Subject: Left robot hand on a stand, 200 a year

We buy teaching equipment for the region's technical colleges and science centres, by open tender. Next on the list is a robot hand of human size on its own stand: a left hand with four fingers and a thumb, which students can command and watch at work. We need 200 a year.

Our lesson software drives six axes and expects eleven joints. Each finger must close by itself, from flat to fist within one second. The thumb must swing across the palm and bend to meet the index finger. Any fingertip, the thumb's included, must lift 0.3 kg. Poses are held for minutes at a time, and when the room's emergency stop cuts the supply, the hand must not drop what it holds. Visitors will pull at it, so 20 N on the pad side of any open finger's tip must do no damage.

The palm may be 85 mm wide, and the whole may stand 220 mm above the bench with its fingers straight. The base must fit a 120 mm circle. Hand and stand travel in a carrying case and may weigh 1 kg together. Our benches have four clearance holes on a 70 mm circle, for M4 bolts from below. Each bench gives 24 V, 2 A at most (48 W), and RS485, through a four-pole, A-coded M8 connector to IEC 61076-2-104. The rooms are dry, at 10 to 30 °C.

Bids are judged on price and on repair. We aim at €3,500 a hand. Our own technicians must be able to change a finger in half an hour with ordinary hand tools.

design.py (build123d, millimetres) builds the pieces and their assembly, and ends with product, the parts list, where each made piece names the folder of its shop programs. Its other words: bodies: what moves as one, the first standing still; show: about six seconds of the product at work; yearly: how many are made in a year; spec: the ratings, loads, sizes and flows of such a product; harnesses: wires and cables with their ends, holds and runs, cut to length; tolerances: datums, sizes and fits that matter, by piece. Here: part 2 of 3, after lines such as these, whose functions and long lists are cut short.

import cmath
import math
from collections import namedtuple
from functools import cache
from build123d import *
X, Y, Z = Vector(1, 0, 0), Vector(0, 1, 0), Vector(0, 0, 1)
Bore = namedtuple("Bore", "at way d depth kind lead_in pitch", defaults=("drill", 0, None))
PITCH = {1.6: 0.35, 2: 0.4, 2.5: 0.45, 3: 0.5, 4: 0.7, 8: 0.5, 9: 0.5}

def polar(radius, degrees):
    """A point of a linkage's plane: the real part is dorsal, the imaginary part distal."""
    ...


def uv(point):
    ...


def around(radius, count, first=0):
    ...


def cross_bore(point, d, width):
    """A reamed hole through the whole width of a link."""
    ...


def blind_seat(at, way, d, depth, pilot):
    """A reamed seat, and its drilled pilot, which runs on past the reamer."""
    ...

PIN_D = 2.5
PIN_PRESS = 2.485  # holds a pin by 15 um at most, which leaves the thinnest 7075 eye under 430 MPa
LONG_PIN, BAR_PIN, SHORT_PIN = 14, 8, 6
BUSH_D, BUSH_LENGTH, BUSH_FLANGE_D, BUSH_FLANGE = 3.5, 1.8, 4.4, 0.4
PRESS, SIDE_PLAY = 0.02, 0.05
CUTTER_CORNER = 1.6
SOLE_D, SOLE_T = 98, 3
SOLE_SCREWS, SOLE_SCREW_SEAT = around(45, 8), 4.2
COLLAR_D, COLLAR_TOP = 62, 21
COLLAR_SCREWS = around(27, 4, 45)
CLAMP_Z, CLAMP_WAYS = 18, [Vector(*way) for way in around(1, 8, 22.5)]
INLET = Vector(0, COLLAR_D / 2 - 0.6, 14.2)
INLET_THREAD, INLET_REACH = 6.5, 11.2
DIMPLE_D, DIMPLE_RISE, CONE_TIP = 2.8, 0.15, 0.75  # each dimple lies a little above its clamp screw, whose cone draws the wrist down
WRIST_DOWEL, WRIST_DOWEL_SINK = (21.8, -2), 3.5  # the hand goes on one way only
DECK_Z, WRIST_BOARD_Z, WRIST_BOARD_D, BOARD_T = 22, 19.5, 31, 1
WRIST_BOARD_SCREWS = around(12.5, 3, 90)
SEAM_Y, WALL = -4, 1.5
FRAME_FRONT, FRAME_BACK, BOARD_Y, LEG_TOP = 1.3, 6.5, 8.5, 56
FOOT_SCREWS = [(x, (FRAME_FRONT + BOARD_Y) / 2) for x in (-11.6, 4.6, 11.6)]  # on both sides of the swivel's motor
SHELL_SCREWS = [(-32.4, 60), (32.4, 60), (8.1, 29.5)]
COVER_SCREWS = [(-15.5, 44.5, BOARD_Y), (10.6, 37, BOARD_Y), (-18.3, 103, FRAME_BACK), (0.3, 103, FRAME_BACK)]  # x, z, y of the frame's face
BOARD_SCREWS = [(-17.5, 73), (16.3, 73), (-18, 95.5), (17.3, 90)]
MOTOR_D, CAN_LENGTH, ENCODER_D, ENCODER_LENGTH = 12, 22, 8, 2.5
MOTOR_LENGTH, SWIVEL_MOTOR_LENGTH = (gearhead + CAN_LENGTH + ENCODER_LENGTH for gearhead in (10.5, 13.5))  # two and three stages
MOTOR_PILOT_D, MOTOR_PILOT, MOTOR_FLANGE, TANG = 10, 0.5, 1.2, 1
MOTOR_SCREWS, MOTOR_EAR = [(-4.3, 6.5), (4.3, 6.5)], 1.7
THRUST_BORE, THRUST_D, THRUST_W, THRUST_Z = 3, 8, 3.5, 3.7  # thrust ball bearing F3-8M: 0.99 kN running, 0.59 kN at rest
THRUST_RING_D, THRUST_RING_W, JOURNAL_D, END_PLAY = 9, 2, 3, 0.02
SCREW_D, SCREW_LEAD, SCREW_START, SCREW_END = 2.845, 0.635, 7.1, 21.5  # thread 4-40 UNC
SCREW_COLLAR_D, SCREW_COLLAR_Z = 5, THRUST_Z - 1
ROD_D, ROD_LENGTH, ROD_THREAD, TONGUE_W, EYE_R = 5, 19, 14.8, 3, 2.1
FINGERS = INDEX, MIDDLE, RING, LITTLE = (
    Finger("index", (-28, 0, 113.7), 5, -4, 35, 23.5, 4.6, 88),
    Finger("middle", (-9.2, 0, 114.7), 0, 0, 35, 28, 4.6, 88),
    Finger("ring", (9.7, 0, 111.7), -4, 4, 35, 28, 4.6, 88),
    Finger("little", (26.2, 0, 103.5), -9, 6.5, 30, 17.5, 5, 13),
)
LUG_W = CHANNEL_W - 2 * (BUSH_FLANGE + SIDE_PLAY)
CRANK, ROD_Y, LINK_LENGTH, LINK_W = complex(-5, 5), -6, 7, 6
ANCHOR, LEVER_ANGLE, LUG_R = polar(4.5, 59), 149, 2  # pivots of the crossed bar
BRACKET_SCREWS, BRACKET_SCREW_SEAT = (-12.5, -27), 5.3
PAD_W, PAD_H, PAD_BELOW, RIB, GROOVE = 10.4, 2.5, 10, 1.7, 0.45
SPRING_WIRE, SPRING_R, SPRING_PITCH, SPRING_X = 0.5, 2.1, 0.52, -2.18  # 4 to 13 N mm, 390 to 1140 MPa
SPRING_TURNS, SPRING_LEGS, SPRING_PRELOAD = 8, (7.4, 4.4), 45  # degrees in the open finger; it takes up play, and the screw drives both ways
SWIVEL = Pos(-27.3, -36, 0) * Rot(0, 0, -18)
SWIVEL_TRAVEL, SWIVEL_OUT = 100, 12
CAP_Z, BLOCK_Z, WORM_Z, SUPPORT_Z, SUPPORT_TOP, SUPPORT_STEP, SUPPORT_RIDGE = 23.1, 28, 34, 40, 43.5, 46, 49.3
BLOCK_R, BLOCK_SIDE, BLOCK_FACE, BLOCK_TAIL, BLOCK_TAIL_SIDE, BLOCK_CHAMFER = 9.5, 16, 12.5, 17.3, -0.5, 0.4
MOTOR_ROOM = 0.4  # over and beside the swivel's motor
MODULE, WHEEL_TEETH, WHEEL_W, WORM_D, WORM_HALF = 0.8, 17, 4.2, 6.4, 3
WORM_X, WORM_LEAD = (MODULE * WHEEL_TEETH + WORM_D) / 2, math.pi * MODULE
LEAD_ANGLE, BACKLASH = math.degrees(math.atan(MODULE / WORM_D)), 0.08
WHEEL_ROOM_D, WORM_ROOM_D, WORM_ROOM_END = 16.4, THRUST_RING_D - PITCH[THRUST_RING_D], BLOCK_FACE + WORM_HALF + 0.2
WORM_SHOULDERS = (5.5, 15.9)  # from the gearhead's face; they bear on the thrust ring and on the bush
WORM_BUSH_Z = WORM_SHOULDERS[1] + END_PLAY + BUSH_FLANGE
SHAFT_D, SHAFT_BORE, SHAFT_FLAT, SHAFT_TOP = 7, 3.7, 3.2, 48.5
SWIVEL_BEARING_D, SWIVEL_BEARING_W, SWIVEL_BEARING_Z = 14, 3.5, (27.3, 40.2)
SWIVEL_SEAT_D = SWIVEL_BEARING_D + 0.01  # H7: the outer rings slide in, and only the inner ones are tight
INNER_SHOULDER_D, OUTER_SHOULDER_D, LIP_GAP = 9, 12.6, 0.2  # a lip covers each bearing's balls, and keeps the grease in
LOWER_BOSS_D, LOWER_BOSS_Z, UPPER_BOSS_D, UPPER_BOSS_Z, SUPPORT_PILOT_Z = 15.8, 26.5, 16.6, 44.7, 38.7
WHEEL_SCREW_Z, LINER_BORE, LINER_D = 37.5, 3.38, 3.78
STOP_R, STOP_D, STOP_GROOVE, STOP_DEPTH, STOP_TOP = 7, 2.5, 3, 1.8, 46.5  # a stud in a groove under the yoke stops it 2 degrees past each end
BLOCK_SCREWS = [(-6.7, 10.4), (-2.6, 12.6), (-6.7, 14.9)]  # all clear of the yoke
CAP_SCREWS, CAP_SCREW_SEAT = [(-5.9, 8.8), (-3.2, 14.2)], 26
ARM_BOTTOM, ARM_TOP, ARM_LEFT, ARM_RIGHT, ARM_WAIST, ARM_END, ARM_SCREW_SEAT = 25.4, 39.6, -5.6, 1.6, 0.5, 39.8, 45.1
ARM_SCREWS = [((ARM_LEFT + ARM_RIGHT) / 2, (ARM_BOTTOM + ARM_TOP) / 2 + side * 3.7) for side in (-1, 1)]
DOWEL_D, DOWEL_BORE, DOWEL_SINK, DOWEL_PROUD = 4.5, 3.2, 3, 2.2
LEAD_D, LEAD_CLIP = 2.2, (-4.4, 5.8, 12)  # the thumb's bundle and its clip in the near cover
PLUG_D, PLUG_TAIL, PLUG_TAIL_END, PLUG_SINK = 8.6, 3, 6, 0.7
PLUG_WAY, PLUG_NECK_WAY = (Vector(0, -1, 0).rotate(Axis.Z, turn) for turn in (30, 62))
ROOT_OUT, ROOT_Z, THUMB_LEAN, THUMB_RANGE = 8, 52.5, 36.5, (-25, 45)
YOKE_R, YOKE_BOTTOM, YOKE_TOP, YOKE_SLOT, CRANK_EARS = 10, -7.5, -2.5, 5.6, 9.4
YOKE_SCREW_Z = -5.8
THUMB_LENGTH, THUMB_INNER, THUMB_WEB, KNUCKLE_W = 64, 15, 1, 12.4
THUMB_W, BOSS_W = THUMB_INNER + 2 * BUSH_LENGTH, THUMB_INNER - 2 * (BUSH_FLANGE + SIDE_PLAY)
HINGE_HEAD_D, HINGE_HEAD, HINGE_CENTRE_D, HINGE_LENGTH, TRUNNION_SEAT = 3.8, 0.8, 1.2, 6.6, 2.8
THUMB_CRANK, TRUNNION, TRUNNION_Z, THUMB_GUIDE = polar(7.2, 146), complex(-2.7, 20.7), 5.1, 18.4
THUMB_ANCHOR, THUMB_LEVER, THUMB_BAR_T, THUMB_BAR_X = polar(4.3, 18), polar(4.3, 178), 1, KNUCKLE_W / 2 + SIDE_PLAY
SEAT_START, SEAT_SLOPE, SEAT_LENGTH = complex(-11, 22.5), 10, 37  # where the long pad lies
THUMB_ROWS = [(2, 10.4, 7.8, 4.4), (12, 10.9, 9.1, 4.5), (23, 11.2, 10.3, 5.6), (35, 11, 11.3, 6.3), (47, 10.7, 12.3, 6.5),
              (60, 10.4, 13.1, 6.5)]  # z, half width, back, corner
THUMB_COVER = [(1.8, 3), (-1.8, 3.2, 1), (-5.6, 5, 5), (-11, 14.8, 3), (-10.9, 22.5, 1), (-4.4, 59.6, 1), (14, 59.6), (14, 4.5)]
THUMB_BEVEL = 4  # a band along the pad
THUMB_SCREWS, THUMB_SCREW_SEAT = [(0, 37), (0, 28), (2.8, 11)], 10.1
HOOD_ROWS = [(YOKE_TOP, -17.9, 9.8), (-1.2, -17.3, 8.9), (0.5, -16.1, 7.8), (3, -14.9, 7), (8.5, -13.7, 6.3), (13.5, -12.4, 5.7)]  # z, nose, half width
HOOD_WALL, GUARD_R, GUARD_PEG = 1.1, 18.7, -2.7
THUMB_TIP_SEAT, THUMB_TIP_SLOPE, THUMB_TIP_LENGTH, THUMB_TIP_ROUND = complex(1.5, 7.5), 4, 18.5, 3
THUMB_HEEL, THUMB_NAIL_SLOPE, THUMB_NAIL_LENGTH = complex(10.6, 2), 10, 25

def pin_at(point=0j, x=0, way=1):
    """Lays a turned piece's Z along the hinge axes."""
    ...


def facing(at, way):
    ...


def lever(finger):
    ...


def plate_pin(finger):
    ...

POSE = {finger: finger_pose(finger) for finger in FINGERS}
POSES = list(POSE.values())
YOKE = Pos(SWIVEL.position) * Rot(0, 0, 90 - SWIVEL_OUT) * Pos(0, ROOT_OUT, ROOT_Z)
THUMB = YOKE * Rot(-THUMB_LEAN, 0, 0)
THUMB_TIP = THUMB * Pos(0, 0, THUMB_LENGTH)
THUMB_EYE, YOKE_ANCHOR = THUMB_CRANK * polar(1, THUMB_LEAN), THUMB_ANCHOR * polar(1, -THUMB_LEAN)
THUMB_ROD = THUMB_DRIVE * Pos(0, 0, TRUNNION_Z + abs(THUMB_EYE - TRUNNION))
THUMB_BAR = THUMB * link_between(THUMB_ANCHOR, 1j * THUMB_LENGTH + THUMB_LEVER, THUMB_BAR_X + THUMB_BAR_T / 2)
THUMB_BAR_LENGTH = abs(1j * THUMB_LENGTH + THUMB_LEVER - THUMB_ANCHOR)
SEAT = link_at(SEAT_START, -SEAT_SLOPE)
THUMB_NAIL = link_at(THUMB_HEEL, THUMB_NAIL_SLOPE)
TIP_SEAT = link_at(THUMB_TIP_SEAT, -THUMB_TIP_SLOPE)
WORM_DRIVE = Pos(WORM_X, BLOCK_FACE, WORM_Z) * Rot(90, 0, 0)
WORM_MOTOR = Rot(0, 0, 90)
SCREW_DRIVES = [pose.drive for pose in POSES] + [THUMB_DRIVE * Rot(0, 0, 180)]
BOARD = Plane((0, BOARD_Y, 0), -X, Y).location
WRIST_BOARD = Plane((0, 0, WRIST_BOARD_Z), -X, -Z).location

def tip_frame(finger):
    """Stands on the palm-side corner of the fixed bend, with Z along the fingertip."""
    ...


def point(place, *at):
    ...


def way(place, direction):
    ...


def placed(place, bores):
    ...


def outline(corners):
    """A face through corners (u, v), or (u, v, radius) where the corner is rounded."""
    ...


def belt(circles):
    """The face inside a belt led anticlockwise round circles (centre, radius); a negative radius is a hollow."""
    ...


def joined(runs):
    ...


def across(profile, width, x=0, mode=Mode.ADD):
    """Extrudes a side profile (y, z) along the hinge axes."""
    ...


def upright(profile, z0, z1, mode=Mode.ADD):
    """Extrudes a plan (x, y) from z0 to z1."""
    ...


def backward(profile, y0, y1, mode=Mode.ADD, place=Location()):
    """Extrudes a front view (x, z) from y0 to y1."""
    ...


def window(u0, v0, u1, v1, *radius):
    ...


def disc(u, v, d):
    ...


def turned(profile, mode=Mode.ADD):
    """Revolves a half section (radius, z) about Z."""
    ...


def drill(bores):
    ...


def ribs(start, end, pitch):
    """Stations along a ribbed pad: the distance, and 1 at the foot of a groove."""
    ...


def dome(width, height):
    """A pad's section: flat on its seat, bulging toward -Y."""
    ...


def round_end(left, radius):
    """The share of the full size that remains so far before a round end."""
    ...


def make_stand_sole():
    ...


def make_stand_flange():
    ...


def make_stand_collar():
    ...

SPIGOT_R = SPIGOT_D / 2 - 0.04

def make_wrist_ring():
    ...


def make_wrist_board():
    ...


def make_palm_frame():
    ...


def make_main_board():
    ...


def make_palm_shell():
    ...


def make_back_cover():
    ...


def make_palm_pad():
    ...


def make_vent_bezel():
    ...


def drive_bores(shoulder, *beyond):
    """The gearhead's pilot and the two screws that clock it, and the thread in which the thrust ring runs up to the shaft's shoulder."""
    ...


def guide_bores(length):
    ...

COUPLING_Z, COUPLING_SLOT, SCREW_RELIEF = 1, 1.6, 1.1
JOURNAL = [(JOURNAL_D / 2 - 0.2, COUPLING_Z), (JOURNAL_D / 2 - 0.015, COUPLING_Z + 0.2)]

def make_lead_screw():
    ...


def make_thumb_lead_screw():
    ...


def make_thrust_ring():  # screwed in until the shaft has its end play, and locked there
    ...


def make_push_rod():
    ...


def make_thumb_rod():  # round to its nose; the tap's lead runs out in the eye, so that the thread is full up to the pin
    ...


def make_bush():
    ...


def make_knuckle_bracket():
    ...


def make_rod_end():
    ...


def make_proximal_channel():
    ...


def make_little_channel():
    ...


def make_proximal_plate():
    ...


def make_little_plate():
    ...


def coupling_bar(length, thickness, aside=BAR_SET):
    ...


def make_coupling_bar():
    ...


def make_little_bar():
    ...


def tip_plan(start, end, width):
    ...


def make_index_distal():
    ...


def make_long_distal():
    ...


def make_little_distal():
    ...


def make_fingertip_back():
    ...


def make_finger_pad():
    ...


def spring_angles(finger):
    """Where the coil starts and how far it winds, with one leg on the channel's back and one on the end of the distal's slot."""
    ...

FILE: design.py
def spring_path(finger):
    start, wound = spring_angles(finger)
    step = wound / (2 * SPRING_TURNS)
    arc = Edge.make_helix(SPRING_PITCH, SPRING_PITCH * step / 360, SPRING_R)
    coil = [Pos(0, 0, SPRING_PITCH * k * step / 360) * Rot(0, 0, start + k * step) * arc for k in range(2 * SPRING_TURNS)]
    legs = [Vector(*uv(polar(length, start + turn))) for length, turn in zip(SPRING_LEGS, (-90, wound + 90))]
    return Wire([Edge.make_line(coil[0] @ 0 + legs[0], coil[0] @ 0), *coil, Edge.make_line(coil[-1] @ 1, coil[-1] @ 1 + legs[1])])


def torsion_spring(finger):
    path = spring_path(finger)
    with BuildPart() as spring:
        with BuildSketch(Plane(path @ 0, z_dir=path % 0)):
            Circle(SPRING_WIRE / 2)
        sweep(path=path)
    return spring.part


def make_joint_spring():
    return torsion_spring(MIDDLE)


def make_little_spring():
    return torsion_spring(LITTLE)


# ======== Thumb swivel

def block_plan(*tail):
    return outline([(-BLOCK_R, -BLOCK_R, BLOCK_R), (BLOCK_SIDE, -BLOCK_R, BLOCK_R), *tail])


PLUG_MOUTH = Vector(BLOCK_SIDE - BLOCK_R, 0, WORM_Z) + PLUG_WAY * BLOCK_R
PLUG_NECK = Plane(Vector(BLOCK_SIDE - BLOCK_R, 0, WORM_Z) + PLUG_NECK_WAY * (BLOCK_R - PLUG_SINK), Z, PLUG_NECK_WAY)
BLOCK_REAR = [(BLOCK_SIDE, BLOCK_FACE), (BLOCK_TAIL_SIDE, BLOCK_FACE, 2.1), (BLOCK_TAIL_SIDE, BLOCK_TAIL, 1), (-BLOCK_R, BLOCK_TAIL, 1)]
WHEEL_ROOM_FLOOR = WORM_Z - WHEEL_W / 2 - 0.2
PLUG_POCKET = Bore(PLUG_MOUTH, -PLUG_WAY, PLUG_D, 1.7, "flat")
BLOCK_BORES = [
    Bore((0, 0, SUPPORT_Z), -Z, WHEEL_ROOM_D, SUPPORT_Z - WHEEL_ROOM_FLOOR, "bore", 0.3),
    Bore((0, 0, WHEEL_ROOM_FLOOR), -Z, SWIVEL_SEAT_D, WHEEL_ROOM_FLOOR - SWIVEL_BEARING_Z[0] + END_PLAY, "bore"),
    Bore((0, 0, SWIVEL_BEARING_Z[0]), -Z, OUTER_SHOULDER_D, LIP_GAP, "flat"),
    Bore((0, 0, SWIVEL_BEARING_Z[0]), -Z, INNER_SHOULDER_D - 1, SWIVEL_BEARING_Z[0] - LOWER_BOSS_Z),
    *(Bore((x, y, SUPPORT_Z), -Z, 2, 5.3, "tap") for x, y in BLOCK_SCREWS),
    *(Bore((x, y, BLOCK_Z), Z, 2, 3.8, "tap") for x, y in CAP_SCREWS),
    *placed(WORM_DRIVE * WORM_MOTOR, drive_bores(
        WORM_SHOULDERS[0], Bore((0, 0, WORM_SHOULDERS[0]), Z, WORM_ROOM_D, WORM_ROOM_END - WORM_SHOULDERS[0], "flat"),
        Bore((0, 0, WORM_ROOM_END), Z, 5, WORM_BUSH_Z - WORM_ROOM_END, "flat"), Bore((0, 0, WORM_BUSH_Z), Z, BUSH_D, BLOCK_FACE + BLOCK_R - WORM_BUSH_Z, "ream"))),
    PLUG_POCKET,
]


def plug_tail(gap=0):
    """The groove that runs back from the worm's plug along the block's side."""
    with BuildPart(mode=Mode.PRIVATE) as tail:
        upright(window(BLOCK_SIDE - 3.5, -BLOCK_R, BLOCK_SIDE + 1, PLUG_TAIL_END + 4), WORM_Z - PLUG_TAIL / 2 + gap, WORM_Z + PLUG_TAIL / 2 - gap)
        upright(belt([(complex(BLOCK_SIDE - BLOCK_R, 0), BLOCK_R - PLUG_SINK), (complex(BLOCK_SIDE - PLUG_SINK + 5, PLUG_TAIL_END), -5),
                      (complex(BLOCK_SIDE + 5, PLUG_TAIL_END + 6), 0), (complex(0, PLUG_TAIL_END + 6), 0)]), BLOCK_Z, SUPPORT_Z, Mode.SUBTRACT)
        extrude(PLUG_NECK * belt([(3.6j, 3.2 - gap), (-2j, 1.4 - gap)]), 2, PLUG_NECK_WAY)  # it widens into the plug
    return tail.part


def make_swivel_block():
    with BuildPart() as block:
        upright(block_plan(*BLOCK_REAR), BLOCK_Z, SUPPORT_Z)
        chamfer(block.faces().sort_by(Axis.Z)[-1].edges(), BLOCK_CHAMFER)
        upright(disc(0, 0, LOWER_BOSS_D), LOWER_BOSS_Z, BLOCK_Z)
        for bore in BLOCK_BORES:
            drill([bore])
        add(plug_tail(), mode=Mode.SUBTRACT)
    return block.part


def make_worm_plug():
    with BuildPart() as plug:
        add(Solid.make_cylinder(PLUG_D / 2 - 0.1, PLUG_POCKET.depth + 1, Plane(PLUG_MOUTH + PLUG_WAY, z_dir=-PLUG_WAY)))
        add(plug_tail(0.1))
        upright(block_plan((BLOCK_SIDE, PLUG_TAIL_END), (-BLOCK_R, PLUG_TAIL_END)), BLOCK_Z, SUPPORT_Z, Mode.INTERSECT)
    return plug.part


SUPPORT_SEAT, BEARING_TOP = SUPPORT_TOP - 2.1, SWIVEL_BEARING_Z[1] + SWIVEL_BEARING_W
SUPPORT_BORES = [
    Bore((0, 0, SUPPORT_PILOT_Z), Z, SWIVEL_SEAT_D, BEARING_TOP - SUPPORT_PILOT_Z, "bore", 0.3),
    Bore((0, 0, BEARING_TOP), Z, OUTER_SHOULDER_D, LIP_GAP, "flat"),
    Bore((0, 0, BEARING_TOP), Z, INNER_SHOULDER_D + 2 * LIP_GAP, UPPER_BOSS_Z - BEARING_TOP),
    *(Bore((x, y, SUPPORT_Z), Z, 2.2, SUPPORT_SEAT - SUPPORT_Z) for x, y in BLOCK_SCREWS),
    *(Bore((x, y, SUPPORT_RIDGE), -Z, 4, SUPPORT_RIDGE - SUPPORT_SEAT, "flat") for x, y in BLOCK_SCREWS),
    *(bore for x, z in ARM_SCREWS for bore in blind_seat((x, ARM_END, z), -Y, DOWEL_D - PRESS, DOWEL_SINK, DOWEL_D - 0.2)),
    *(Bore((x, ARM_END - DOWEL_SINK, z), -Y, 3, 6.5, "tap") for x, z in ARM_SCREWS),
]
SUPPORT_FACE, YOKE_ROOM = -2, YOKE_R + 1.6
SUPPORT_RAMP = (SUPPORT_FACE, SUPPORT_STEP), (22.5, SUPPORT_RIDGE)
ARM_START, ARM_BEND = BLOCK_TAIL + 0.3, 24
SUPPORT_REAR = [(BLOCK_SIDE, 27.4, 2), (4, 27.4, 3), (-1.5, ARM_BEND, 6), (-BLOCK_R, ARM_BEND)]
ARM = [(-BLOCK_R, ARM_START), (ARM_WAIST, ARM_START, 1), (ARM_WAIST, 30, 6), (ARM_RIGHT, 33, 3), (ARM_RIGHT, ARM_END), (ARM_LEFT, ARM_END),
       (ARM_LEFT, 28, 5.5), (-BLOCK_R, ARM_BEND)]  # the thumb's lead rises in its waist


def make_swivel_support():
    with BuildPart() as support:
        upright(block_plan(*SUPPORT_REAR), SUPPORT_Z, SUPPORT_RIDGE)
        upright((outline(ARM) & block_plan(*SUPPORT_REAR)).face(), ARM_TOP, SUPPORT_Z)
        upright(outline(ARM), ARM_BOTTOM, ARM_TOP)
        upright(disc(0, 0, WHEEL_ROOM_D - 0.04), SUPPORT_PILOT_Z, SUPPORT_Z)
        upright(disc(0, 0, 2 * YOKE_ROOM), SUPPORT_TOP, 60, Mode.SUBTRACT)
        upright(outline([(-20, -20), (20, -20), (20, SUPPORT_FACE), (0, SUPPORT_FACE), (0, YOKE_ROOM), (-20, YOKE_ROOM)]), SUPPORT_TOP, 60, Mode.SUBTRACT)
        across(outline([*SUPPORT_RAMP, (SUPPORT_RAMP[1][0], 60), (SUPPORT_FACE, 60)]), 60, mode=Mode.SUBTRACT)
        upright(window(ARM_RIGHT, BLOCK_FACE - 0.5, 30, 60, 3.2), SUPPORT_Z, SUPPORT_Z + MOTOR_ROOM, Mode.SUBTRACT)
        upright(disc(0, 0, UPPER_BOSS_D), SUPPORT_TOP, UPPER_BOSS_Z)
        upright(disc(0, STOP_R, STOP_D), UPPER_BOSS_Z, STOP_TOP)
        drill(SUPPORT_BORES)
    return support.part


DOWEL_SECTION = [(DOWEL_D / 2 - 0.15, DOWEL_PROUD), (DOWEL_D / 2, DOWEL_PROUD - 0.3), (DOWEL_D / 2, 0.3 - DOWEL_SINK), (DOWEL_D / 2 - 0.08, -DOWEL_SINK)]


def make_hollow_dowel():
    with BuildPart() as sleeve:
        turned([(DOWEL_BORE / 2, DOWEL_PROUD), *DOWEL_SECTION, (DOWEL_BORE / 2, -DOWEL_SINK)])
    return sleeve.part


CAP_R, DUCT_W, DUCT_FLOOR, DUCT = BLOCK_R - 0.2, 4.4, CAP_Z + 1, Rot(0, 0, -11)
DUCT_NECK, DUCT_NECK_Y, DUCT_NECK_HALF = 2.7, 12, 2
CAP_FLUTES, CAP_FLUTE_D, CAP_FLUTE_DEPTH = 28, 2, 0.3
CAP = [(-CAP_R, -CAP_R, CAP_R), (13.5, -CAP_R, 11), (13.5, 10, 4), (7.5, BLOCK_TAIL, 1.5), (-CAP_R, BLOCK_TAIL, 3)]
CAP_BORES = [bore for x, y in CAP_SCREWS for bore in (Bore((x, y, CAP_Z), Z, 4.2, CAP_SCREW_SEAT - CAP_Z, "flat"),
                                                     Bore((x, y, CAP_SCREW_SEAT), Z, 2.4, BLOCK_Z - CAP_SCREW_SEAT))]


def make_swivel_cap():
    with BuildPart() as cap:
        upright(outline(CAP), CAP_Z, BLOCK_Z)
        fillet(cap.faces().sort_by(Axis.Z)[0].edges(), 0.99)
        flutes = outline(CAP).outer_wire().offset_2d(CAP_FLUTE_D / 2 - CAP_FLUTE_DEPTH)
        for at in (flutes @ (k / CAP_FLUTES) for k in range(CAP_FLUTES)):
            if at.Y < BLOCK_R / 2:
                upright(disc(at.X, at.Y, CAP_FLUTE_D), CAP_Z, BLOCK_Z, Mode.SUBTRACT)
        upright(disc(0, 0, LOWER_BOSS_D + 0.2), LOWER_BOSS_Z - 0.1, BLOCK_Z, Mode.SUBTRACT)
        before, behind = (1j * (DUCT_NECK_Y + side * (DUCT_NECK_HALF + DUCT_W / 2)) for side in (-1, 1))
        upright(DUCT * belt([(0j, 3.4), (before, DUCT_W / 2)]), DUCT_FLOOR, BLOCK_Z, Mode.SUBTRACT)  # duct for the thumb's lead
        upright(DUCT * belt([(behind, DUCT_W / 2), (30j, DUCT_W / 2)]), BLOCK_Z - DUCT_NECK, BLOCK_Z, Mode.SUBTRACT)
        upright(DUCT * window(-DUCT_NECK / 2, 0, DUCT_NECK / 2, 30), BLOCK_Z - DUCT_NECK, BLOCK_Z, Mode.SUBTRACT)  # its neck grips the braid against the block
        drill(CAP_BORES)
    return cap.part


SHAFT_END, SHAFT_FLATS = SWIVEL_BEARING_Z[0], [(WHEEL_SCREW_Z - 1.6, WHEEL_SCREW_Z + 1.6), (ROOT_Z + YOKE_SCREW_Z - 1.5, SHAFT_TOP + 1)]
SHAFT_R, SHAFT_MOUTH = SHAFT_D / 2 + 0.002, SHAFT_BORE / 2 + 0.3  # k5
SHAFT_SECTION = [(SHAFT_MOUTH, SHAFT_END), (SHAFT_R - 0.3, SHAFT_END), (SHAFT_R, SHAFT_END + 0.3), (SHAFT_R, SHAFT_TOP - 0.3),
                 (SHAFT_R - 0.15, SHAFT_TOP), (SHAFT_MOUTH, SHAFT_TOP), (SHAFT_BORE / 2, SHAFT_TOP - 0.3), (SHAFT_BORE / 2, SHAFT_END + 0.3)]


def make_swivel_shaft():
    with BuildPart() as shaft:
        turned(SHAFT_SECTION)
        for z0, z1 in SHAFT_FLATS:
            upright(window(SHAFT_FLAT, -3, 4, 3), z0, z1, Mode.SUBTRACT)
    return shaft.part


WHEEL_BORE, WHEEL_TIP, WHEEL_RIM = SHAFT_D - PRESS, MODULE * (WHEEL_TEETH / 2 + 1), MODULE * (WHEEL_TEETH / 2 + 1.4)
WHEEL_LEVELS = [WHEEL_W * k / 6 for k in range(-3, 4)]


def throat(z):
    """How far the teeth rise round the worm, at z from the wheel's middle."""
    return WORM_TIP - math.sqrt(WORM_TIP ** 2 - z ** 2)


WORM_TIP, WORM_ROOT = WORM_D / 2 + MODULE, WORM_D / 2 - 1.25 * MODULE
WHEEL_HUB_R, WHEEL_HUB_TOP, WHEEL_NECK = 5.6, 5.9, INNER_SHOULDER_D / 2
WHEEL_FOOT = [(WHEEL_NECK, SWIVEL_BEARING_Z[0] + SWIVEL_BEARING_W - WORM_Z), (WHEEL_NECK, -WHEEL_W / 2)]
WHEEL_THROAT = [(min(WHEEL_TIP + throat(z), WHEEL_RIM), z) for z in WHEEL_LEVELS]
WHEEL_HUB = [(WHEEL_HUB_R, WHEEL_W / 2), (WHEEL_HUB_R, WHEEL_HUB_TOP), (WHEEL_NECK, WHEEL_HUB_TOP), (WHEEL_NECK, SWIVEL_BEARING_Z[1] - WORM_Z)]
WHEEL_BORES = [Bore((WHEEL_HUB_R, 0, WHEEL_SCREW_Z - WORM_Z), -X, 2, 2.6, "tap")]


def wheel_teeth(tip, rise):
    """Involute teeth of 20 degrees, shifted outward by the rise, with a tooth on the X axis."""
    pitch_r = MODULE * WHEEL_TEETH / 2
    base, root, edges = pitch_r * math.cos(math.radians(20)), pitch_r - 1.25 * MODULE + rise, []
    involute = lambda r: math.degrees(math.tan(math.acos(base / r)) - math.acos(base / r)) if r > base else 0
    half = lambda r: 90 / WHEEL_TEETH + math.degrees((rise * math.tan(math.radians(20)) - BACKLASH / 2) / pitch_r) + involute(pitch_r) - involute(r)
    spot = lambda r, k, side: Vector(*uv(polar(r, 360 * k / WHEEL_TEETH + side * half(r))))
    flank = (base + 0.1, (base + tip) / 2, tip)
    for k in range(WHEEL_TEETH):
        edges += [[spot(root, k, -1)], [spot(r, k, -1) for r in flank], [spot(r, k, 1) for r in flank[::-1]], [spot(root, k, 1)]]
    return joined(edges)


def make_worm_wheel():
    twist = math.degrees(2 * math.tan(math.radians(LEAD_ANGLE)) / (MODULE * WHEEL_TEETH))
    with BuildPart() as wheel:
        loft([Pos(0, 0, z) * Rot(0, 0, z * twist) * wheel_teeth(tip, throat(z)) for tip, z in WHEEL_THROAT], ruled=True)
        turned([(0, WHEEL_FOOT[0][1]), *WHEEL_FOOT, *WHEEL_HUB, (0, WHEEL_HUB[-1][1])])
        Hole(WHEEL_BORE / 2)
        drill(WHEEL_BORES)
    return wheel.part


WORM_NECK, WORM_END = WORM_ROOT - 0.05, WORM_SHOULDERS[1] + 2.2
WORM_BLANK = [*JOURNAL, (JOURNAL[1][0], WORM_SHOULDERS[0]), (WORM_NECK, WORM_SHOULDERS[0]), (WORM_NECK, BLOCK_FACE - WORM_HALF),
              (WORM_TIP, BLOCK_FACE - WORM_HALF), (WORM_TIP, BLOCK_FACE + WORM_HALF), (WORM_NECK, BLOCK_FACE + WORM_HALF),
              (WORM_NECK, WORM_SHOULDERS[1]), (PIN_D / 2 - 0.01, WORM_SHOULDERS[1]), (PIN_D / 2 - 0.01, WORM_END - 0.3), (PIN_D / 2 - 0.3, WORM_END)]


def make_worm():
    flank = lambda r: WORM_LEAD / 4 + (r - WORM_D / 2) * math.tan(math.radians(20))
    gap = Plane.XZ * outline([(WORM_ROOT, -flank(WORM_ROOT)), (WORM_TIP + 0.2, -flank(WORM_TIP + 0.2)),
                              (WORM_TIP + 0.2, flank(WORM_TIP + 0.2)), (WORM_ROOT, flank(WORM_ROOT))])
    one_turn = Solid.sweep(gap, Edge.make_helix(WORM_LEAD, WORM_LEAD, WORM_D / 2), is_frenet=True)
    with BuildPart() as worm:
        turned([(0, COUPLING_Z), *WORM_BLANK, (0, WORM_BLANK[-1][1])])
        for k in range(-3, 4):
            add(Pos(0, 0, BLOCK_FACE + (k - 0.5) * WORM_LEAD) * one_turn, mode=Mode.SUBTRACT)
        across(window(-TANG / 2, 0, TANG / 2, COUPLING_Z + COUPLING_SLOT), 8, mode=Mode.SUBTRACT)
    return worm.part


# ======== Thumb

YOKE_FLOOR = SHAFT_TOP - ROOT_Z
YOKE_SEAT_D = SHAFT_D - 0.025  # this short seat carries the whole thumb, and grips the shaft by 17 to 32 um
YOKE_BORES = [
    cross_bore(0j, PIN_PRESS, BOSS_W), cross_bore(THUMB_CRANK, PIN_PRESS, CRANK_EARS),
    cross_bore(YOKE_ANCHOR, PIN_PRESS, KNUCKLE_W)._replace(depth=(KNUCKLE_W - YOKE_SLOT) / 2),
    *blind_seat((0, -ROOT_OUT, BEARING_TOP - ROOT_Z), Z, YOKE_SEAT_D, SHAFT_TOP - BEARING_TOP, SHAFT_D - 0.4),
    Bore((0, 6, YOKE_SCREW_Z), -Y, 2.4, 4.5, "flat"), Bore((0, 1.5, YOKE_SCREW_Z), -Y, 2, ROOT_OUT + 1.5 - SHAFT_FLAT, "tap"),
]


def make_thumb_yoke():
    pin_angle = SWIVEL.orientation.Z + SWIVEL_OUT
    with BuildPart() as yoke:
        upright(disc(0, -ROOT_OUT, 2 * YOKE_R), YOKE_BOTTOM, YOKE_TOP)
        upright(disc(0, -ROOT_OUT, INNER_SHOULDER_D), BEARING_TOP - ROOT_Z, YOKE_BOTTOM)
        across(belt([(complex(-3, YOKE_BOTTOM), 0), (complex(1.6, YOKE_BOTTOM + 4), 4), (YOKE_ANCHOR, LUG_R), (0j, 3)]), KNUCKLE_W)
        across(belt([(0j, BUSH_FLANGE_D / 2), (complex(-2.4, YOKE_TOP), 0), (complex(0, YOKE_TOP), 0)]), BOSS_W)
        across(belt([(complex(-11.2, YOKE_TOP), 0), (complex(-1, YOKE_TOP), 0), (complex(-1, 1), 0), (THUMB_CRANK, 2.3)]), CRANK_EARS)
        upright(window(-YOKE_SLOT / 2, -14.5, YOKE_SLOT / 2, 10, 2.1), YOKE_FLOOR, 10, Mode.SUBTRACT)
        with BuildSketch(Plane.XY.offset(YOKE_BOTTOM)):
            with BuildLine(mode=Mode.PRIVATE):
                track = CenterArc((0, -ROOT_OUT), STOP_R, pin_angle - SWIVEL_TRAVEL, SWIVEL_TRAVEL)
            SlotArc(track, STOP_GROOVE)
        extrude(amount=STOP_DEPTH, mode=Mode.SUBTRACT)
        drill(YOKE_BORES)
    return yoke.part


def hood_section(z, nose, half, inset=0):
    half, nose = half - inset, nose + inset
    return Pos(0, 0, z) * outline([(-half, nose, half - 0.3), (half, nose, half - 0.3), (half, 2 + inset), (-half, 2 + inset)])


def make_thumb_hood():
    top = HOOD_ROWS[-1][0]
    with BuildPart() as hood:
        loft([hood_section(*row) for row in HOOD_ROWS])
        loft([hood_section(YOKE_TOP, -15.5, 6.3, HOOD_WALL), hood_section(*HOOD_ROWS[-2], HOOD_WALL), hood_section(*HOOD_ROWS[-1], HOOD_WALL)],
             ruled=True, mode=Mode.SUBTRACT)
        across(outline([(-3.4, -5), (5, -5), (5, top + 1), (0.5, top + 1), (-3.4, 3, 6)]), 30, mode=Mode.SUBTRACT)
        upright(disc(0, -ROOT_OUT, 2 * YOKE_R + 4) - disc(0, -ROOT_OUT, 2 * YOKE_R + 0.2), -5, 2, Mode.SUBTRACT)
    return hood.part


def on_seat(y, z):
    return complex(*tuple(point(SEAT, 0, y, z))[1:])


THUMB_PIVOTS = (0j, 1j * THUMB_LENGTH, TRUNNION)
THUMB_FRAME_BORES = [
    *(cross_bore(pivot, BUSH_D, THUMB_W) for pivot in THUMB_PIVOTS),
    *(Bore((side * THUMB_W / 2, y, z), -X * side, 1.6, BUSH_LENGTH, "tap") for side in (-1, 1) for y, z in THUMB_SCREWS),
    *placed(SEAT, [Bore((0, 0, GUARD_PEG), Y, 2.5, THUMB_WEB)]),
]
WEB_START, WEB_END, BAR_NOTCH = -5.6, 35.5, 14
STOP_NOTCH, STOP_NOTCH_R = (21.5, -12), 1.65  # its end lands on the bar's anchor pin 2 degrees past open


def make_thumb_frame():
    half = THUMB_INNER / 2
    with BuildPart() as frame:
        across(belt([(0j, 2.6), (complex(1.5, 11.5), 3), (complex(1.5, 42), 3), (1j * THUMB_LENGTH, 3), (on_seat(0, SEAT_LENGTH + 0.5), 0),
                     (on_seat(3.5, -6), 3.5), (complex(-7.5, 1.5), -4.6)]), THUMB_W)
        backward(window(-half, -40, half, 60), THUMB_WEB, 30, Mode.SUBTRACT, SEAT)
        backward(window(-half, -40, half, WEB_START, CUTTER_CORNER), -5, 5, Mode.SUBTRACT, SEAT)
        backward(outline([(-half, WEB_END, CUTTER_CORNER), (half - 3.4, WEB_END), (half - 3.4, BAR_NOTCH, CUTTER_CORNER), (half, BAR_NOTCH, CUTTER_CORNER),
                          (half, 60), (-half, 60)]), -5, 5, Mode.SUBTRACT, SEAT)
        across(belt([(THUMB_ANCHOR * polar(1, turn), STOP_NOTCH_R) for turn in STOP_NOTCH] + [(complex(8, 6), STOP_NOTCH_R)]),
               2 * BUSH_LENGTH + 1, half, Mode.SUBTRACT)
        drill(THUMB_FRAME_BORES)
    return frame.part


HOUSING_W, HOUSING_BACK, HOUSING_HEAD = 12.2, MOTOR_SCREWS[0][1] + MOTOR_EAR + 0.1, 8.6
HOUSING_BORES = [*guide_bores(THUMB_GUIDE), cross_bore(1j * TRUNNION_Z, PIN_PRESS, BOSS_W)]


def make_thumb_drive_housing():
    half = HOUSING_W / 2
    with BuildPart() as housing:
        upright(outline([(-half, -half, 4), (half, -half, 4), (half, HOUSING_BACK, MOTOR_EAR), (-half, HOUSING_BACK, MOTOR_EAR)]), 0, HOUSING_HEAD)
        upright(disc(0, 0, ROD_D + 2), HOUSING_HEAD, THUMB_GUIDE)
        across(disc(0, TRUNNION_Z, BUSH_FLANGE_D), BOSS_W)
        drill(HOUSING_BORES)
    return housing.part


def make_thumb_bar():
    return coupling_bar(THUMB_BAR_LENGTH, THUMB_BAR_T, 0)


def thumb_cover_section(z, half, back, corner):
    """A side wall that is bevelled toward the pad and turns round the thumb's back."""
    inner, edge = THUMB_W / 2, SEAT_START.real + (z - SEAT_START.imag) * math.tan(math.radians(SEAT_SLOPE)) - 0.3
    return Pos(0, 0, z) * outline([(0.1, back), (0.1, back - 1.1), (inner, back - 1.1, corner - 1.2), (inner, edge), (inner + 0.6, edge),
                                   (half, edge + THUMB_BEVEL), (half, back, corner)])


def make_far_thumb_cover():
    with BuildPart() as cover:
        loft([thumb_cover_section(*row) for row in THUMB_ROWS])
        across(outline(THUMB_COVER), 30, mode=Mode.INTERSECT)
        for y, z in THUMB_SCREWS:
            drill([Bore((THUMB_SCREW_SEAT, y, z), X, 3.2, 3), Bore((THUMB_SCREW_SEAT, y, z), -X, 1.9, 1)])
        drill([Bore((THUMB_W / 2, *uv(TRUNNION)), X, PIN_D + 0.7, 1.1)])  # room for the trunnion pin's end, by which it is drawn
    return cover.part

def make_near_thumb_cover():
    x, y, z = LEAD_CLIP
    with BuildPart() as cover:
        mirror(make_far_thumb_cover(), Plane.YZ)
        upright(window(x - 2, y - 2.1, x + 1.4, y + 2.8, 1), z - 1.5, z + 1.5)
        upright(disc(x, y, LEAD_D), z - 1.5, z + 1.5, Mode.SUBTRACT)
        upright(window(x, y - 0.8, x + 1.5, y + 0.8), z - 1.5, z + 1.5, Mode.SUBTRACT)
    return cover.part


def make_thumb_guard():
    half = THUMB_INNER / 2 - 0.15
    with BuildPart() as sweep_of_hood:
        across(disc(0, 0, 2 * GUARD_R), 2 * (half - HOOD_WALL))
        fillet(sweep_of_hood.edges().filter_by(GeomType.CIRCLE), 3.4)
    with BuildPart() as guard:
        loft([SEAT * Pos(0, 0, z) * outline([(-half, 0), (-half, -height, height - 0.2), (half, -height, height - 0.2), (half, 0)])
              for z, height in ((-19.8, 4.6), (-15.5, 4.7), (-8, 4.2), (-0.3, 4))])
        split(bisect_by=Plane(Rot(THUMB_LEAN, 0, 0) * Pos(0, 0, HOOD_ROWS[-1][0] - 0.3)))
        add(sweep_of_hood.part, mode=Mode.SUBTRACT)
        backward(disc(0, GUARD_PEG, 2.3), 0, THUMB_WEB - 0.1, place=SEAT)
    return guard.part


def make_thumb_pad():
    width = lambda z: min(16.4 - 2.4 * z / SEAT_LENGTH, 11.2 + (SEAT_LENGTH - z) / 3)  # the bar rises beside its narrow end
    with BuildPart() as pad:
        loft([Pos(0, 0, z) * dome(width(z), 4.3 - 1.6 * z / SEAT_LENGTH - GROOVE * sunk) for z, sunk in ribs(0, SEAT_LENGTH, 1.9)], ruled=True)
    return pad.part


TIP_NOTCH, TIP_NOTCH_FLOOR = 2.8, -2
TIP_EYE_R, TIP_HOLLOW = 2.3, complex(-2.6, -3)  # the hollow passes the motor's encoder as the thumb closes
THUMB_TIP_BORES = [cross_bore(0j, PIN_PRESS, BOSS_W), cross_bore(THUMB_LEVER, PIN_PRESS, KNUCKLE_W)._replace(depth=(KNUCKLE_W - TIP_NOTCH) / 2)]


def make_thumb_tip():
    seat = lambda y, z: complex(*tuple(point(TIP_SEAT, 0, y, z))[1:])
    with BuildPart() as tip:
        backward(tip_plan(-12, THUMB_NAIL_LENGTH, KNUCKLE_W), -22, 0, place=THUMB_NAIL)
        fillet(tip.faces().sort_by(Axis.Y)[-1].edges().sort_by(Axis.Z)[1:], THUMB_TIP_ROUND)
        across(belt([(0j, TIP_EYE_R), (complex(8.3, 2.8), 2.8), (seat(6, THUMB_TIP_LENGTH + 3), 0), (seat(0, THUMB_TIP_LENGTH + 3), 0),
                     (seat(-2.1, -0.2), -2.1), (THUMB_LEVER + complex(1.5, 2), 1.9), (THUMB_LEVER, LUG_R - 0.1), (TIP_HOLLOW, -CUTTER_CORNER)]),
               20, mode=Mode.INTERSECT)
        across(disc(0, 0, BUSH_FLANGE_D), BOSS_W)
        across(window(-8, -8, TIP_NOTCH_FLOOR, 6), TIP_NOTCH, mode=Mode.SUBTRACT)
        drill(THUMB_TIP_BORES)
    return tip.part


def make_thumb_tip_pad():
    share = lambda z: round_end(THUMB_TIP_LENGTH - z, KNUCKLE_W / 2)
    with BuildPart() as pad:
        loft([Pos(0, 0, z) * dome(KNUCKLE_W * share(z), (4.4 + z / 16 - GROOVE * sunk) * round_end(THUMB_TIP_LENGTH - z, 10))
              for z, sunk in ribs(0, THUMB_TIP_LENGTH - 0.2, RIB)], ruled=True)
    return pad.part


HINGE_X = THUMB_W / 2 + 0.2
HINGE_PIN = [(HINGE_HEAD_D / 2 - 0.4, -HINGE_HEAD), (HINGE_HEAD_D / 2, 0.4 - HINGE_HEAD), (HINGE_HEAD_D / 2, 0), (PIN_D / 2, 0),
             (PIN_D / 2, HINGE_LENGTH - 0.4), (PIN_D / 2 - 0.15, HINGE_LENGTH)]


def make_thumb_hinge_pin():  # pressed in against a shim under its head, by which a claw draws it again
    with BuildPart() as pin:
        turned([(0, HINGE_CENTRE_D / 2 - HINGE_HEAD), (HINGE_CENTRE_D / 2, -HINGE_HEAD), *HINGE_PIN, (0, HINGE_LENGTH)])
    return pin.part


# ======== Bought parts

def hex_socket(flats, top, depth):
    upright(outline(around(flats / math.sqrt(3), 6)), top - depth, top, Mode.SUBTRACT)


def shank(d, length):
    return [(0, -length), (0.38 * d, -length), (d / 2, 0.12 * d - length)]


@cache
def cap_screw(d, length):  # ISO 4762
    head, flats = {1.6: (3, 1.5), 2: (3.8, 1.5), 3: (5.5, 2.5)}[d]
    with BuildPart() as screw:
        turned([*shank(d, length), (d / 2, 0), (head / 2, 0), (head / 2, 0.9 * d), (0.46 * head, d), (0, d)])
        hex_socket(flats, d, 0.55 * d)
    return screw.part


@cache
def button_screw(d, length):  # ISO 7380
    head, height, flats = {2.5: (4.7, 1.4, 1.5), 3: (5.7, 1.65, 2)}[d]
    with BuildPart() as screw:
        turned([*shank(d, length), (d / 2, 0), (head / 2, 0), (head / 2, 0.2), (0.74 * d, height - 0.4, 1.2), (flats / 2 + 0.2, height), (0, height)])
        hex_socket(flats, height, height - 0.5)
    return screw.part


@cache
def pan_screw(length):  # JCIS 10-70 M1.6, low head
    with BuildPart() as screw:
        turned([*shank(1.6, length), (0.8, 0), (1.4, 0), (1.4, 0.5, 0.3), (0, 0.5)])
        for turn in (0, 90):
            upright(Rot(0, 0, turn) * window(-0.85, -0.2, 0.85, 0.2), 0.1, 0.5, Mode.SUBTRACT)
    return screw.part


@cache
def sunk_screw(length):  # ISO 10642 M3
    with BuildPart() as screw:
        turned([*shank(3, length), (1.5, -1.86), (3.36, 0), (0, 0)])
        hex_socket(2, 0, 1.3)
    return screw.part


@cache
def set_screw(d, length):  # ISO 4026
    with BuildPart() as screw:
        turned([*shank(d, length), (d / 2, 0), (0, 0)])
        hex_socket({2: 0.9, 3: 1.5}[d], 0, min(0.4 * length, 2))
    return screw.part


@cache
def cone_screw(length):  # ISO 4027 M3
    with BuildPart() as screw:
        turned([(0, -length), (CONE_TIP / 2, -length), (1.5, 1.5 - CONE_TIP / 2 - length), (1.5, 0), (0, 0)])
        hex_socket(1.5, 0, 2)
    return screw.part


@cache
def dowel(length):  # ground to h6, drawn about its middle
    with BuildPart() as pin:
        Cylinder(PIN_D / 2, length)
        chamfer(pin.edges().filter_by(GeomType.CIRCLE), 0.2)
    return pin.part


@cache
def ring(bore, outside, z0, z1):
    with BuildPart() as tube:
        turned([(bore / 2, z0), (outside / 2, z0), (outside / 2, z1), (bore / 2, z1)])
    return tube.part


@cache
def gearmotor(length):
    r, can, ears = MOTOR_D / 2, ENCODER_LENGTH - length, MOTOR_SCREWS[0][1] + MOTOR_EAR
    with BuildPart() as case:
        turned([(0, -length), (ENCODER_D / 2, -length), (ENCODER_D / 2, can), (r, can), (r, can + CAN_LENGTH - 0.4), (r - 0.3, can + CAN_LENGTH),
                (r, can + CAN_LENGTH), (r, 0), (MOTOR_PILOT_D / 2 - 0.02, 0), (MOTOR_PILOT_D / 2 - 0.02, MOTOR_PILOT), (1.52, MOTOR_PILOT), (1.52, -4), (0, -4)])
        upright(outline([(-r, 0), (-2, 0), (-2, 2), (2, 2), (2, 0), (r, 0), (r, ears, MOTOR_EAR), (-r, ears, MOTOR_EAR)]), -MOTOR_FLANGE, 0)
        drill([Bore((x, y, 0), -Z, 1.8, MOTOR_FLANGE) for x, y in MOTOR_SCREWS])
        upright(window(-r, 1, r, r), -length, can - 0.4, Mode.SUBTRACT)  # the leads leave the encoder here
    return case.part


@cache
def gearmotor_shaft():
    with BuildPart() as shaft:
        upright(disc(0, 0, 3), -3.95, MOTOR_PILOT)
        upright(window(-1.3, 0.02 - TANG / 2, 1.3, TANG / 2 - 0.02), MOTOR_PILOT, COUPLING_Z + COUPLING_SLOT - 0.2)
    return shaft.part


def inlet_socket():  # M8 A-coded, four pins, IEC 61076-2-104
    with BuildPart() as socket:
        turned([(0, -INLET_REACH), (3.5, -INLET_REACH), (3.5, -INLET_THREAD), (4, -INLET_THREAD), (4, 0), (5, 0), (5, 3), (4, 3), (4, 10), (2.9, 10), (2.9, 3.5), (0, 3.5)])
        upright(window(-4.5, -6, 4.5, 6), -INLET_REACH, 10, Mode.INTERSECT)
        for x, y in ((-1.7, -0.5), (-1.1, 1.45), (1.7, -0.5), (1.1, 1.45)):
            upright(disc(x, y, 1), 3.5, 9)
    return socket.part


# ======== Assembly

SIDES = (-1, 1)
INDEX_POSE, MIDDLE_POSE, RING_POSE, LITTLE_POSE = POSES
LONG_POSES = POSES[:3]
SWIVEL_DRIVE = SWIVEL * WORM_DRIVE
SHAFT = Pos(SWIVEL.position) * Rot(0, 0, 180 - SWIVEL_OUT)
WORM = SWIVEL_DRIVE * Rot(0, 0, WHEEL_TEETH * (SHAFT.orientation.Z - SWIVEL.orientation.Z))
SWIVEL_MOTOR_PLACE = SWIVEL_DRIVE * WORM_MOTOR
THRUST_SEATS = [drive * Pos(0, 0, THRUST_Z) for drive in SCREW_DRIVES]
CLAMP_TIP_R = SPIGOT_R - (DIMPLE_D - CONE_TIP) / 2 + DIMPLE_RISE


def spring_place(finger):
    return POSE[finger].proximal * Pos(SPRING_X, 0, finger.proximal) * Plane.YZ.location


if __name__ == "__main__":
    bracket, lead_screw, push_rod, rod_end, bush = make_knuckle_bracket(), make_lead_screw(), make_push_rod(), make_rod_end(), make_bush()
    channel, plate, bar, long_distal = make_proximal_channel(), make_proximal_plate(), make_coupling_bar(), make_long_distal()
    tip_back, finger_pad, spring, hinge_pin = make_fingertip_back(), make_finger_pad(), make_joint_spring(), make_thumb_hinge_pin()
    thrust_ring, hollow_dowel = make_thrust_ring(), make_hollow_dowel()
    assembly = Compound(children=[
        Location() * make_stand_sole(),  # Stand sole-1
        Location() * make_stand_flange(),  # Stand flange-1
        Location() * make_stand_collar(),  # Stand collar-1
        *[Pos(x, y, SOLE_SCREW_SEAT) * button_screw(2.5, 4) for x, y in SOLE_SCREWS],  # Flange screw
        *[facing((x, y, SOLE_T + 0.19), -Z) * sunk_screw(12) for x, y in COLLAR_SCREWS],  # Collar screw
        *[facing(out * (CLAMP_TIP_R + 10) + Z * CLAMP_Z, out) * cone_screw(10) for out in CLAMP_WAYS],  # Clamp screw
        Plane(INLET, X, Y).location * inlet_socket(),  # Inlet socket-1
        Location() * make_wrist_ring(),  # Wrist ring-1
        WRIST_BOARD * make_wrist_board(),  # Wrist board-1
        Location() * make_palm_frame(),  # Palm frame-1
        *[facing((x, y, DECK_Z), -Z) * button_screw(3, 8) for x, y in FOOT_SCREWS],  # Foot screw
        BOARD * make_main_board(),  # Main board-1
        Location() * make_palm_shell(),  # Palm shell-1
        Location() * make_palm_pad(),  # Palm pad-1
        Location() * make_vent_bezel(),  # Vent bezel-1
        Location() * make_back_cover(),  # Back cover-1
        *[facing((x, FRAME_FRONT, z), Y) * ring(2, 3, -3, 0) for x, z in SHELL_SCREWS],  # Insert
        *[facing((x, FRAME_BACK, z), Y) * cap_screw(2, 8) for x, z in SHELL_SCREWS],  # Shell screw
        *[facing((x, BOARD_Y + BOARD_T, z), Y) * cap_screw(2, 4) for x, z in BOARD_SCREWS],  # Screw M2x4
        *[facing((x, y, WRIST_BOARD_Z - BOARD_T), -Z) * cap_screw(2, 4) for x, y in WRIST_BOARD_SCREWS],  # Screw M2x4
        *[facing((x, y + WALL, z), Y) * cap_screw(2, 5) for x, z, y in COVER_SCREWS],  # Screw M2x5
        *[SWIVEL * facing((x, y, CAP_SCREW_SEAT), -Z) * cap_screw(2, 5) for x, y in CAP_SCREWS],  # Screw M2x5
        *[p.base * facing((0, BRACKET_SCREW_SEAT, z), Y) * cap_screw(2, 6) for p in POSES for z in BRACKET_SCREWS],  # Screw M2x6
        *[SWIVEL * Pos(x, y, SUPPORT_SEAT) * cap_screw(2, 6) for x, y in BLOCK_SCREWS],  # Screw M2x6

        *[drive * gearmotor(MOTOR_LENGTH) for drive in SCREW_DRIVES],  # Gearmotor
        *[drive * gearmotor_shaft() for drive in SCREW_DRIVES],  # Gearmotor shaft
        *[drive * facing((x, y, -MOTOR_FLANGE), -Z) * cap_screw(1.6, 4) for drive in (*SCREW_DRIVES, SWIVEL_MOTOR_PLACE) for x, y in MOTOR_SCREWS],  # Motor screw
        *[seat * ring(THRUST_BORE, THRUST_D - 0.2, 0, THRUST_W - 1.02) for seat in THRUST_SEATS],  # Thrust bearing inner
        *[seat * ring(THRUST_BORE + 0.2, THRUST_D, THRUST_W - 1, THRUST_W) for seat in THRUST_SEATS],  # Thrust bearing outer
        *[drive * Pos(0, 0, SCREW_COLLAR_Z - END_PLAY) * thrust_ring for drive in SCREW_DRIVES],  # Thrust ring
        *[p.drive * lead_screw for p in POSES],  # Lead screw
        SCREW_DRIVES[4] * make_thumb_lead_screw(),  # Thumb lead screw-1
        *[p.rod * push_rod for p in POSES],  # Push rod
        THUMB_ROD * make_thumb_rod(),  # Thumb rod-1

        *[p.base * bracket for p in POSES],  # Knuckle bracket
        *[p.link * rod_end for p in POSES],  # Rod end
        *[p.link * pin_at() * dowel(SHORT_PIN) for p in POSES],  # Short pin
        *[p.proximal * channel for p in LONG_POSES],  # Proximal channel
        LITTLE_POSE.proximal * make_little_channel(),  # Little channel-1
        *[p.proximal * plate for p in LONG_POSES],  # Proximal plate
        LITTLE_POSE.proximal * make_little_plate(),  # Little plate-1
        *[p.proximal * pin_at(at) * dowel(LONG_PIN) for f, p in POSE.items() for at in (0j, CRANK, 1j * f.proximal, plate_pin(f))],  # Finger pin
        *[p.bar * bar for p in LONG_POSES],  # Coupling bar
        LITTLE_POSE.bar * make_little_bar(),  # Little bar-1
        *[place * dowel(BAR_PIN) for f, p in POSE.items() for place in (p.base * pin_at(ANCHOR), p.distal * pin_at(lever(f)))],  # Bar pin
        *[lug * pin_at(0j, side * LUG_W / 2, -side) * bush for p in POSES for lug in (p.base, p.distal) for side in SIDES],  # Bush
        *[spring_place(f) * spring for f in FINGERS[:3]],  # Joint spring
        spring_place(LITTLE) * make_little_spring(),  # Little spring-1
        INDEX_POSE.distal * make_index_distal(),  # Index distal-1
        *[p.distal * long_distal for p in (MIDDLE_POSE, RING_POSE)],  # Long distal
        LITTLE_POSE.distal * make_little_distal(),  # Little distal-1
        *[p.distal * tip_frame(f) * tip_back for f, p in POSE.items()],  # Fingertip back
        *[p.distal * tip_frame(f) * finger_pad for f, p in POSE.items()],  # Finger pad

        SWIVEL * make_swivel_support(),  # Swivel support-1
        *[SWIVEL * facing((x, ARM_END, z), Y) * hollow_dowel for x, z in ARM_SCREWS],  # Hollow dowel
        *[SWIVEL * facing((x, ARM_SCREW_SEAT, z), Y) * cap_screw(3, 14) for x, z in ARM_SCREWS],  # Support screw
        SWIVEL * make_swivel_block(),  # Swivel block-1
        SWIVEL * make_swivel_cap(),  # Swivel cap-1
        SWIVEL * make_worm_plug(),  # Worm plug-1
        SWIVEL_MOTOR_PLACE * gearmotor(SWIVEL_MOTOR_LENGTH),  # Swivel gearmotor-1
        WORM * gearmotor_shaft(),  # Swivel gearmotor shaft-1
        WORM * make_worm(),  # Worm-1
        SWIVEL_DRIVE * Pos(0, 0, WORM_SHOULDERS[0] - END_PLAY) * thrust_ring,  # Thrust ring-6
        SWIVEL_DRIVE * Pos(0, 0, WORM_BUSH_Z) * bush,  # Bush-17
        SHAFT * make_swivel_shaft(),  # Swivel shaft-1
        SHAFT * ring(LINER_BORE, LINER_D, SHAFT_END - 0.2, SHAFT_TOP + 1.2),  # Shaft liner-1
        SHAFT * Pos(0, 0, WORM_Z) * make_worm_wheel(),  # Worm wheel-1
        *[SHAFT * Pos(0, 0, z) * ring(SHAFT_D, INNER_SHOULDER_D + 0.2, 0, SWIVEL_BEARING_W) for z in SWIVEL_BEARING_Z],  # Swivel bearing inner
        *[SHAFT * Pos(0, 0, z) * ring(INNER_SHOULDER_D + 0.3, SWIVEL_BEARING_D, 0, SWIVEL_BEARING_W) for z in SWIVEL_BEARING_Z],  # Swivel bearing outer
        SHAFT * facing((SHAFT_FLAT + 2.5, 0, WHEEL_SCREW_Z), X) * set_screw(2, 2.5),  # Wheel set screw-1
        YOKE * facing((0, SHAFT_FLAT + 5 - ROOT_OUT, YOKE_SCREW_Z), Y) * set_screw(2, 5),  # Yoke set screw-1

        YOKE * make_thumb_yoke(),  # Thumb yoke-1
        YOKE * make_thumb_hood(),  # Thumb hood-1
        YOKE * pin_at(THUMB_CRANK) * dowel(BAR_PIN),  # Bar pin-9
        THUMB * make_thumb_frame(),  # Thumb frame-1
        SCREW_DRIVES[4] * make_thumb_drive_housing(),  # Thumb drive housing-1
        THUMB_BAR * make_thumb_bar(),  # Thumb bar-1
        *[THUMB * pin_at(pivot, side * THUMB_INNER / 2, side) * bush for pivot in THUMB_PIVOTS for side in SIDES],  # Bush
        *[THUMB * pin_at(pivot, side * HINGE_X, -side) * hinge_pin for pivot in THUMB_PIVOTS[:2] for side in SIDES],  # Thumb hinge pin
        Pos(*WRIST_DOWEL, COLLAR_TOP - WRIST_DOWEL_SINK + SHORT_PIN / 2) * dowel(SHORT_PIN),  # Short pin-5
        THUMB * pin_at(THUMB_ANCHOR, (THUMB_W - SHORT_PIN) / 2 - 0.4) * dowel(SHORT_PIN),  # Short pin-6
        THUMB_TIP * pin_at(THUMB_LEVER, (THUMB_INNER - SHORT_PIN) / 2 - SIDE_PLAY) * dowel(SHORT_PIN),  # Short pin-7
        *[THUMB * pin_at(TRUNNION, side * ((BOSS_W + SHORT_PIN) / 2 - TRUNNION_SEAT)) * dowel(SHORT_PIN) for side in SIDES],  # Short pin
        THUMB * make_near_thumb_cover(),  # Near thumb cover-1
        THUMB * make_far_thumb_cover(),  # Far thumb cover-1
        *[THUMB * pin_at(complex(*at), side * THUMB_SCREW_SEAT, side) * pan_screw(2.5) for side in SIDES for at in THUMB_SCREWS],  # Thumb screw
        THUMB * make_thumb_guard(),  # Thumb guard-1
        THUMB * SEAT * make_thumb_pad(),  # Thumb pad-1
        THUMB_TIP * make_thumb_tip(),  # Thumb tip-1
        THUMB_TIP * TIP_SEAT * make_thumb_tip_pad(),  # Thumb tip pad-1
    ])


# ======== Product

OPEN = {finger.name: -finger.bent for finger in FINGERS}


def copies(piece, *numbers):
    return [f"{piece}-{n}" for n in numbers]


def made(material, finish, *names, **more):
    return {name: {"folder": name.lower().replace(" ", "_"), "material": material, "finish": finish, **more} for name in names}


def thread(d, start, end, male=False, pitch=None):
    return {"male": male, "d": d, "pitch": pitch or PITCH[d], "from": Vector(start), "to": Vector(end)}


def tapped(bores):
    return [thread(bore.d, bore.at, Vector(bore.at) + bore.way * bore.depth, pitch=bore.pitch) for bore in bores if bore.kind == "tap"]


def put(names, place=None, direction=None, travel=20):
    return {"put": names if isinstance(names, list) else [names], **({"from": way(place, direction), "travel": travel} if direction else {})}


def hinge(name, on, moves, place, axis=X, **more):
    return {"name": name, "type": "hinge", "on": on, "moves": moves, "at": place.position, "axis": way(place, axis), **more}


def loop(bodies, place, pin):
    return {"between": bodies, "at": point(place, 0, *uv(pin)), "axis": way(place, X)}


def bearing(kind, n):
    return [f"{kind} bearing inner-{n}", f"{kind} bearing outer-{n}"]


def screw_drive(n, name, on, housing, screw, rod):
    """Gearmotor number n with its screw and rod. At a friction of 0.15 the rod pulls 98 N at 0.23 A and 196 N at 0.45 A, and pushes half of that.
    It runs 13.4 mm/s, and its lead angle of 4.7 degrees locks it."""
    place, (inner, outer) = SCREW_DRIVES[n - 1], bearing("Thrust", n)
    motor = [f"Gearmotor-{n}", f"Gearmotor shaft-{n}"]
    steps = [put(f"@{name} screw", place, -Z, 30), put(f"Thrust ring-{n}", place, -Z), put(motor, place, -Z),
             put(copies("Motor screw", 2 * n - 1, 2 * n), place, -Z, 35), put(rod, place, Z, 50)]
    return motor, steps, {
        "bodies": {f"{name} screw": [screw, inner, motor[1]], f"{name} rod": [rod]},
        "joins": [[f"Thrust ring-{n}", housing, "glue"]],  # threadlocker alone keeps the ring where it is set
        "joints": [hinge(f"{name} screw", on, f"{name} screw", place, Z), hinge(f"{name} rod", on, f"{name} rod", place * Pos(0, 0, 19), Z, type="slide")],
        "couples": [{"follows": f"{name} screw", "drive": f"{name} rod", "ratio": -360 / SCREW_LEAD, "between": [screw, rod]}],
        "order": [{"group": f"{name} screw", "steps": [put(screw), put([inner, outer], place, Z, 25)]}],
    }
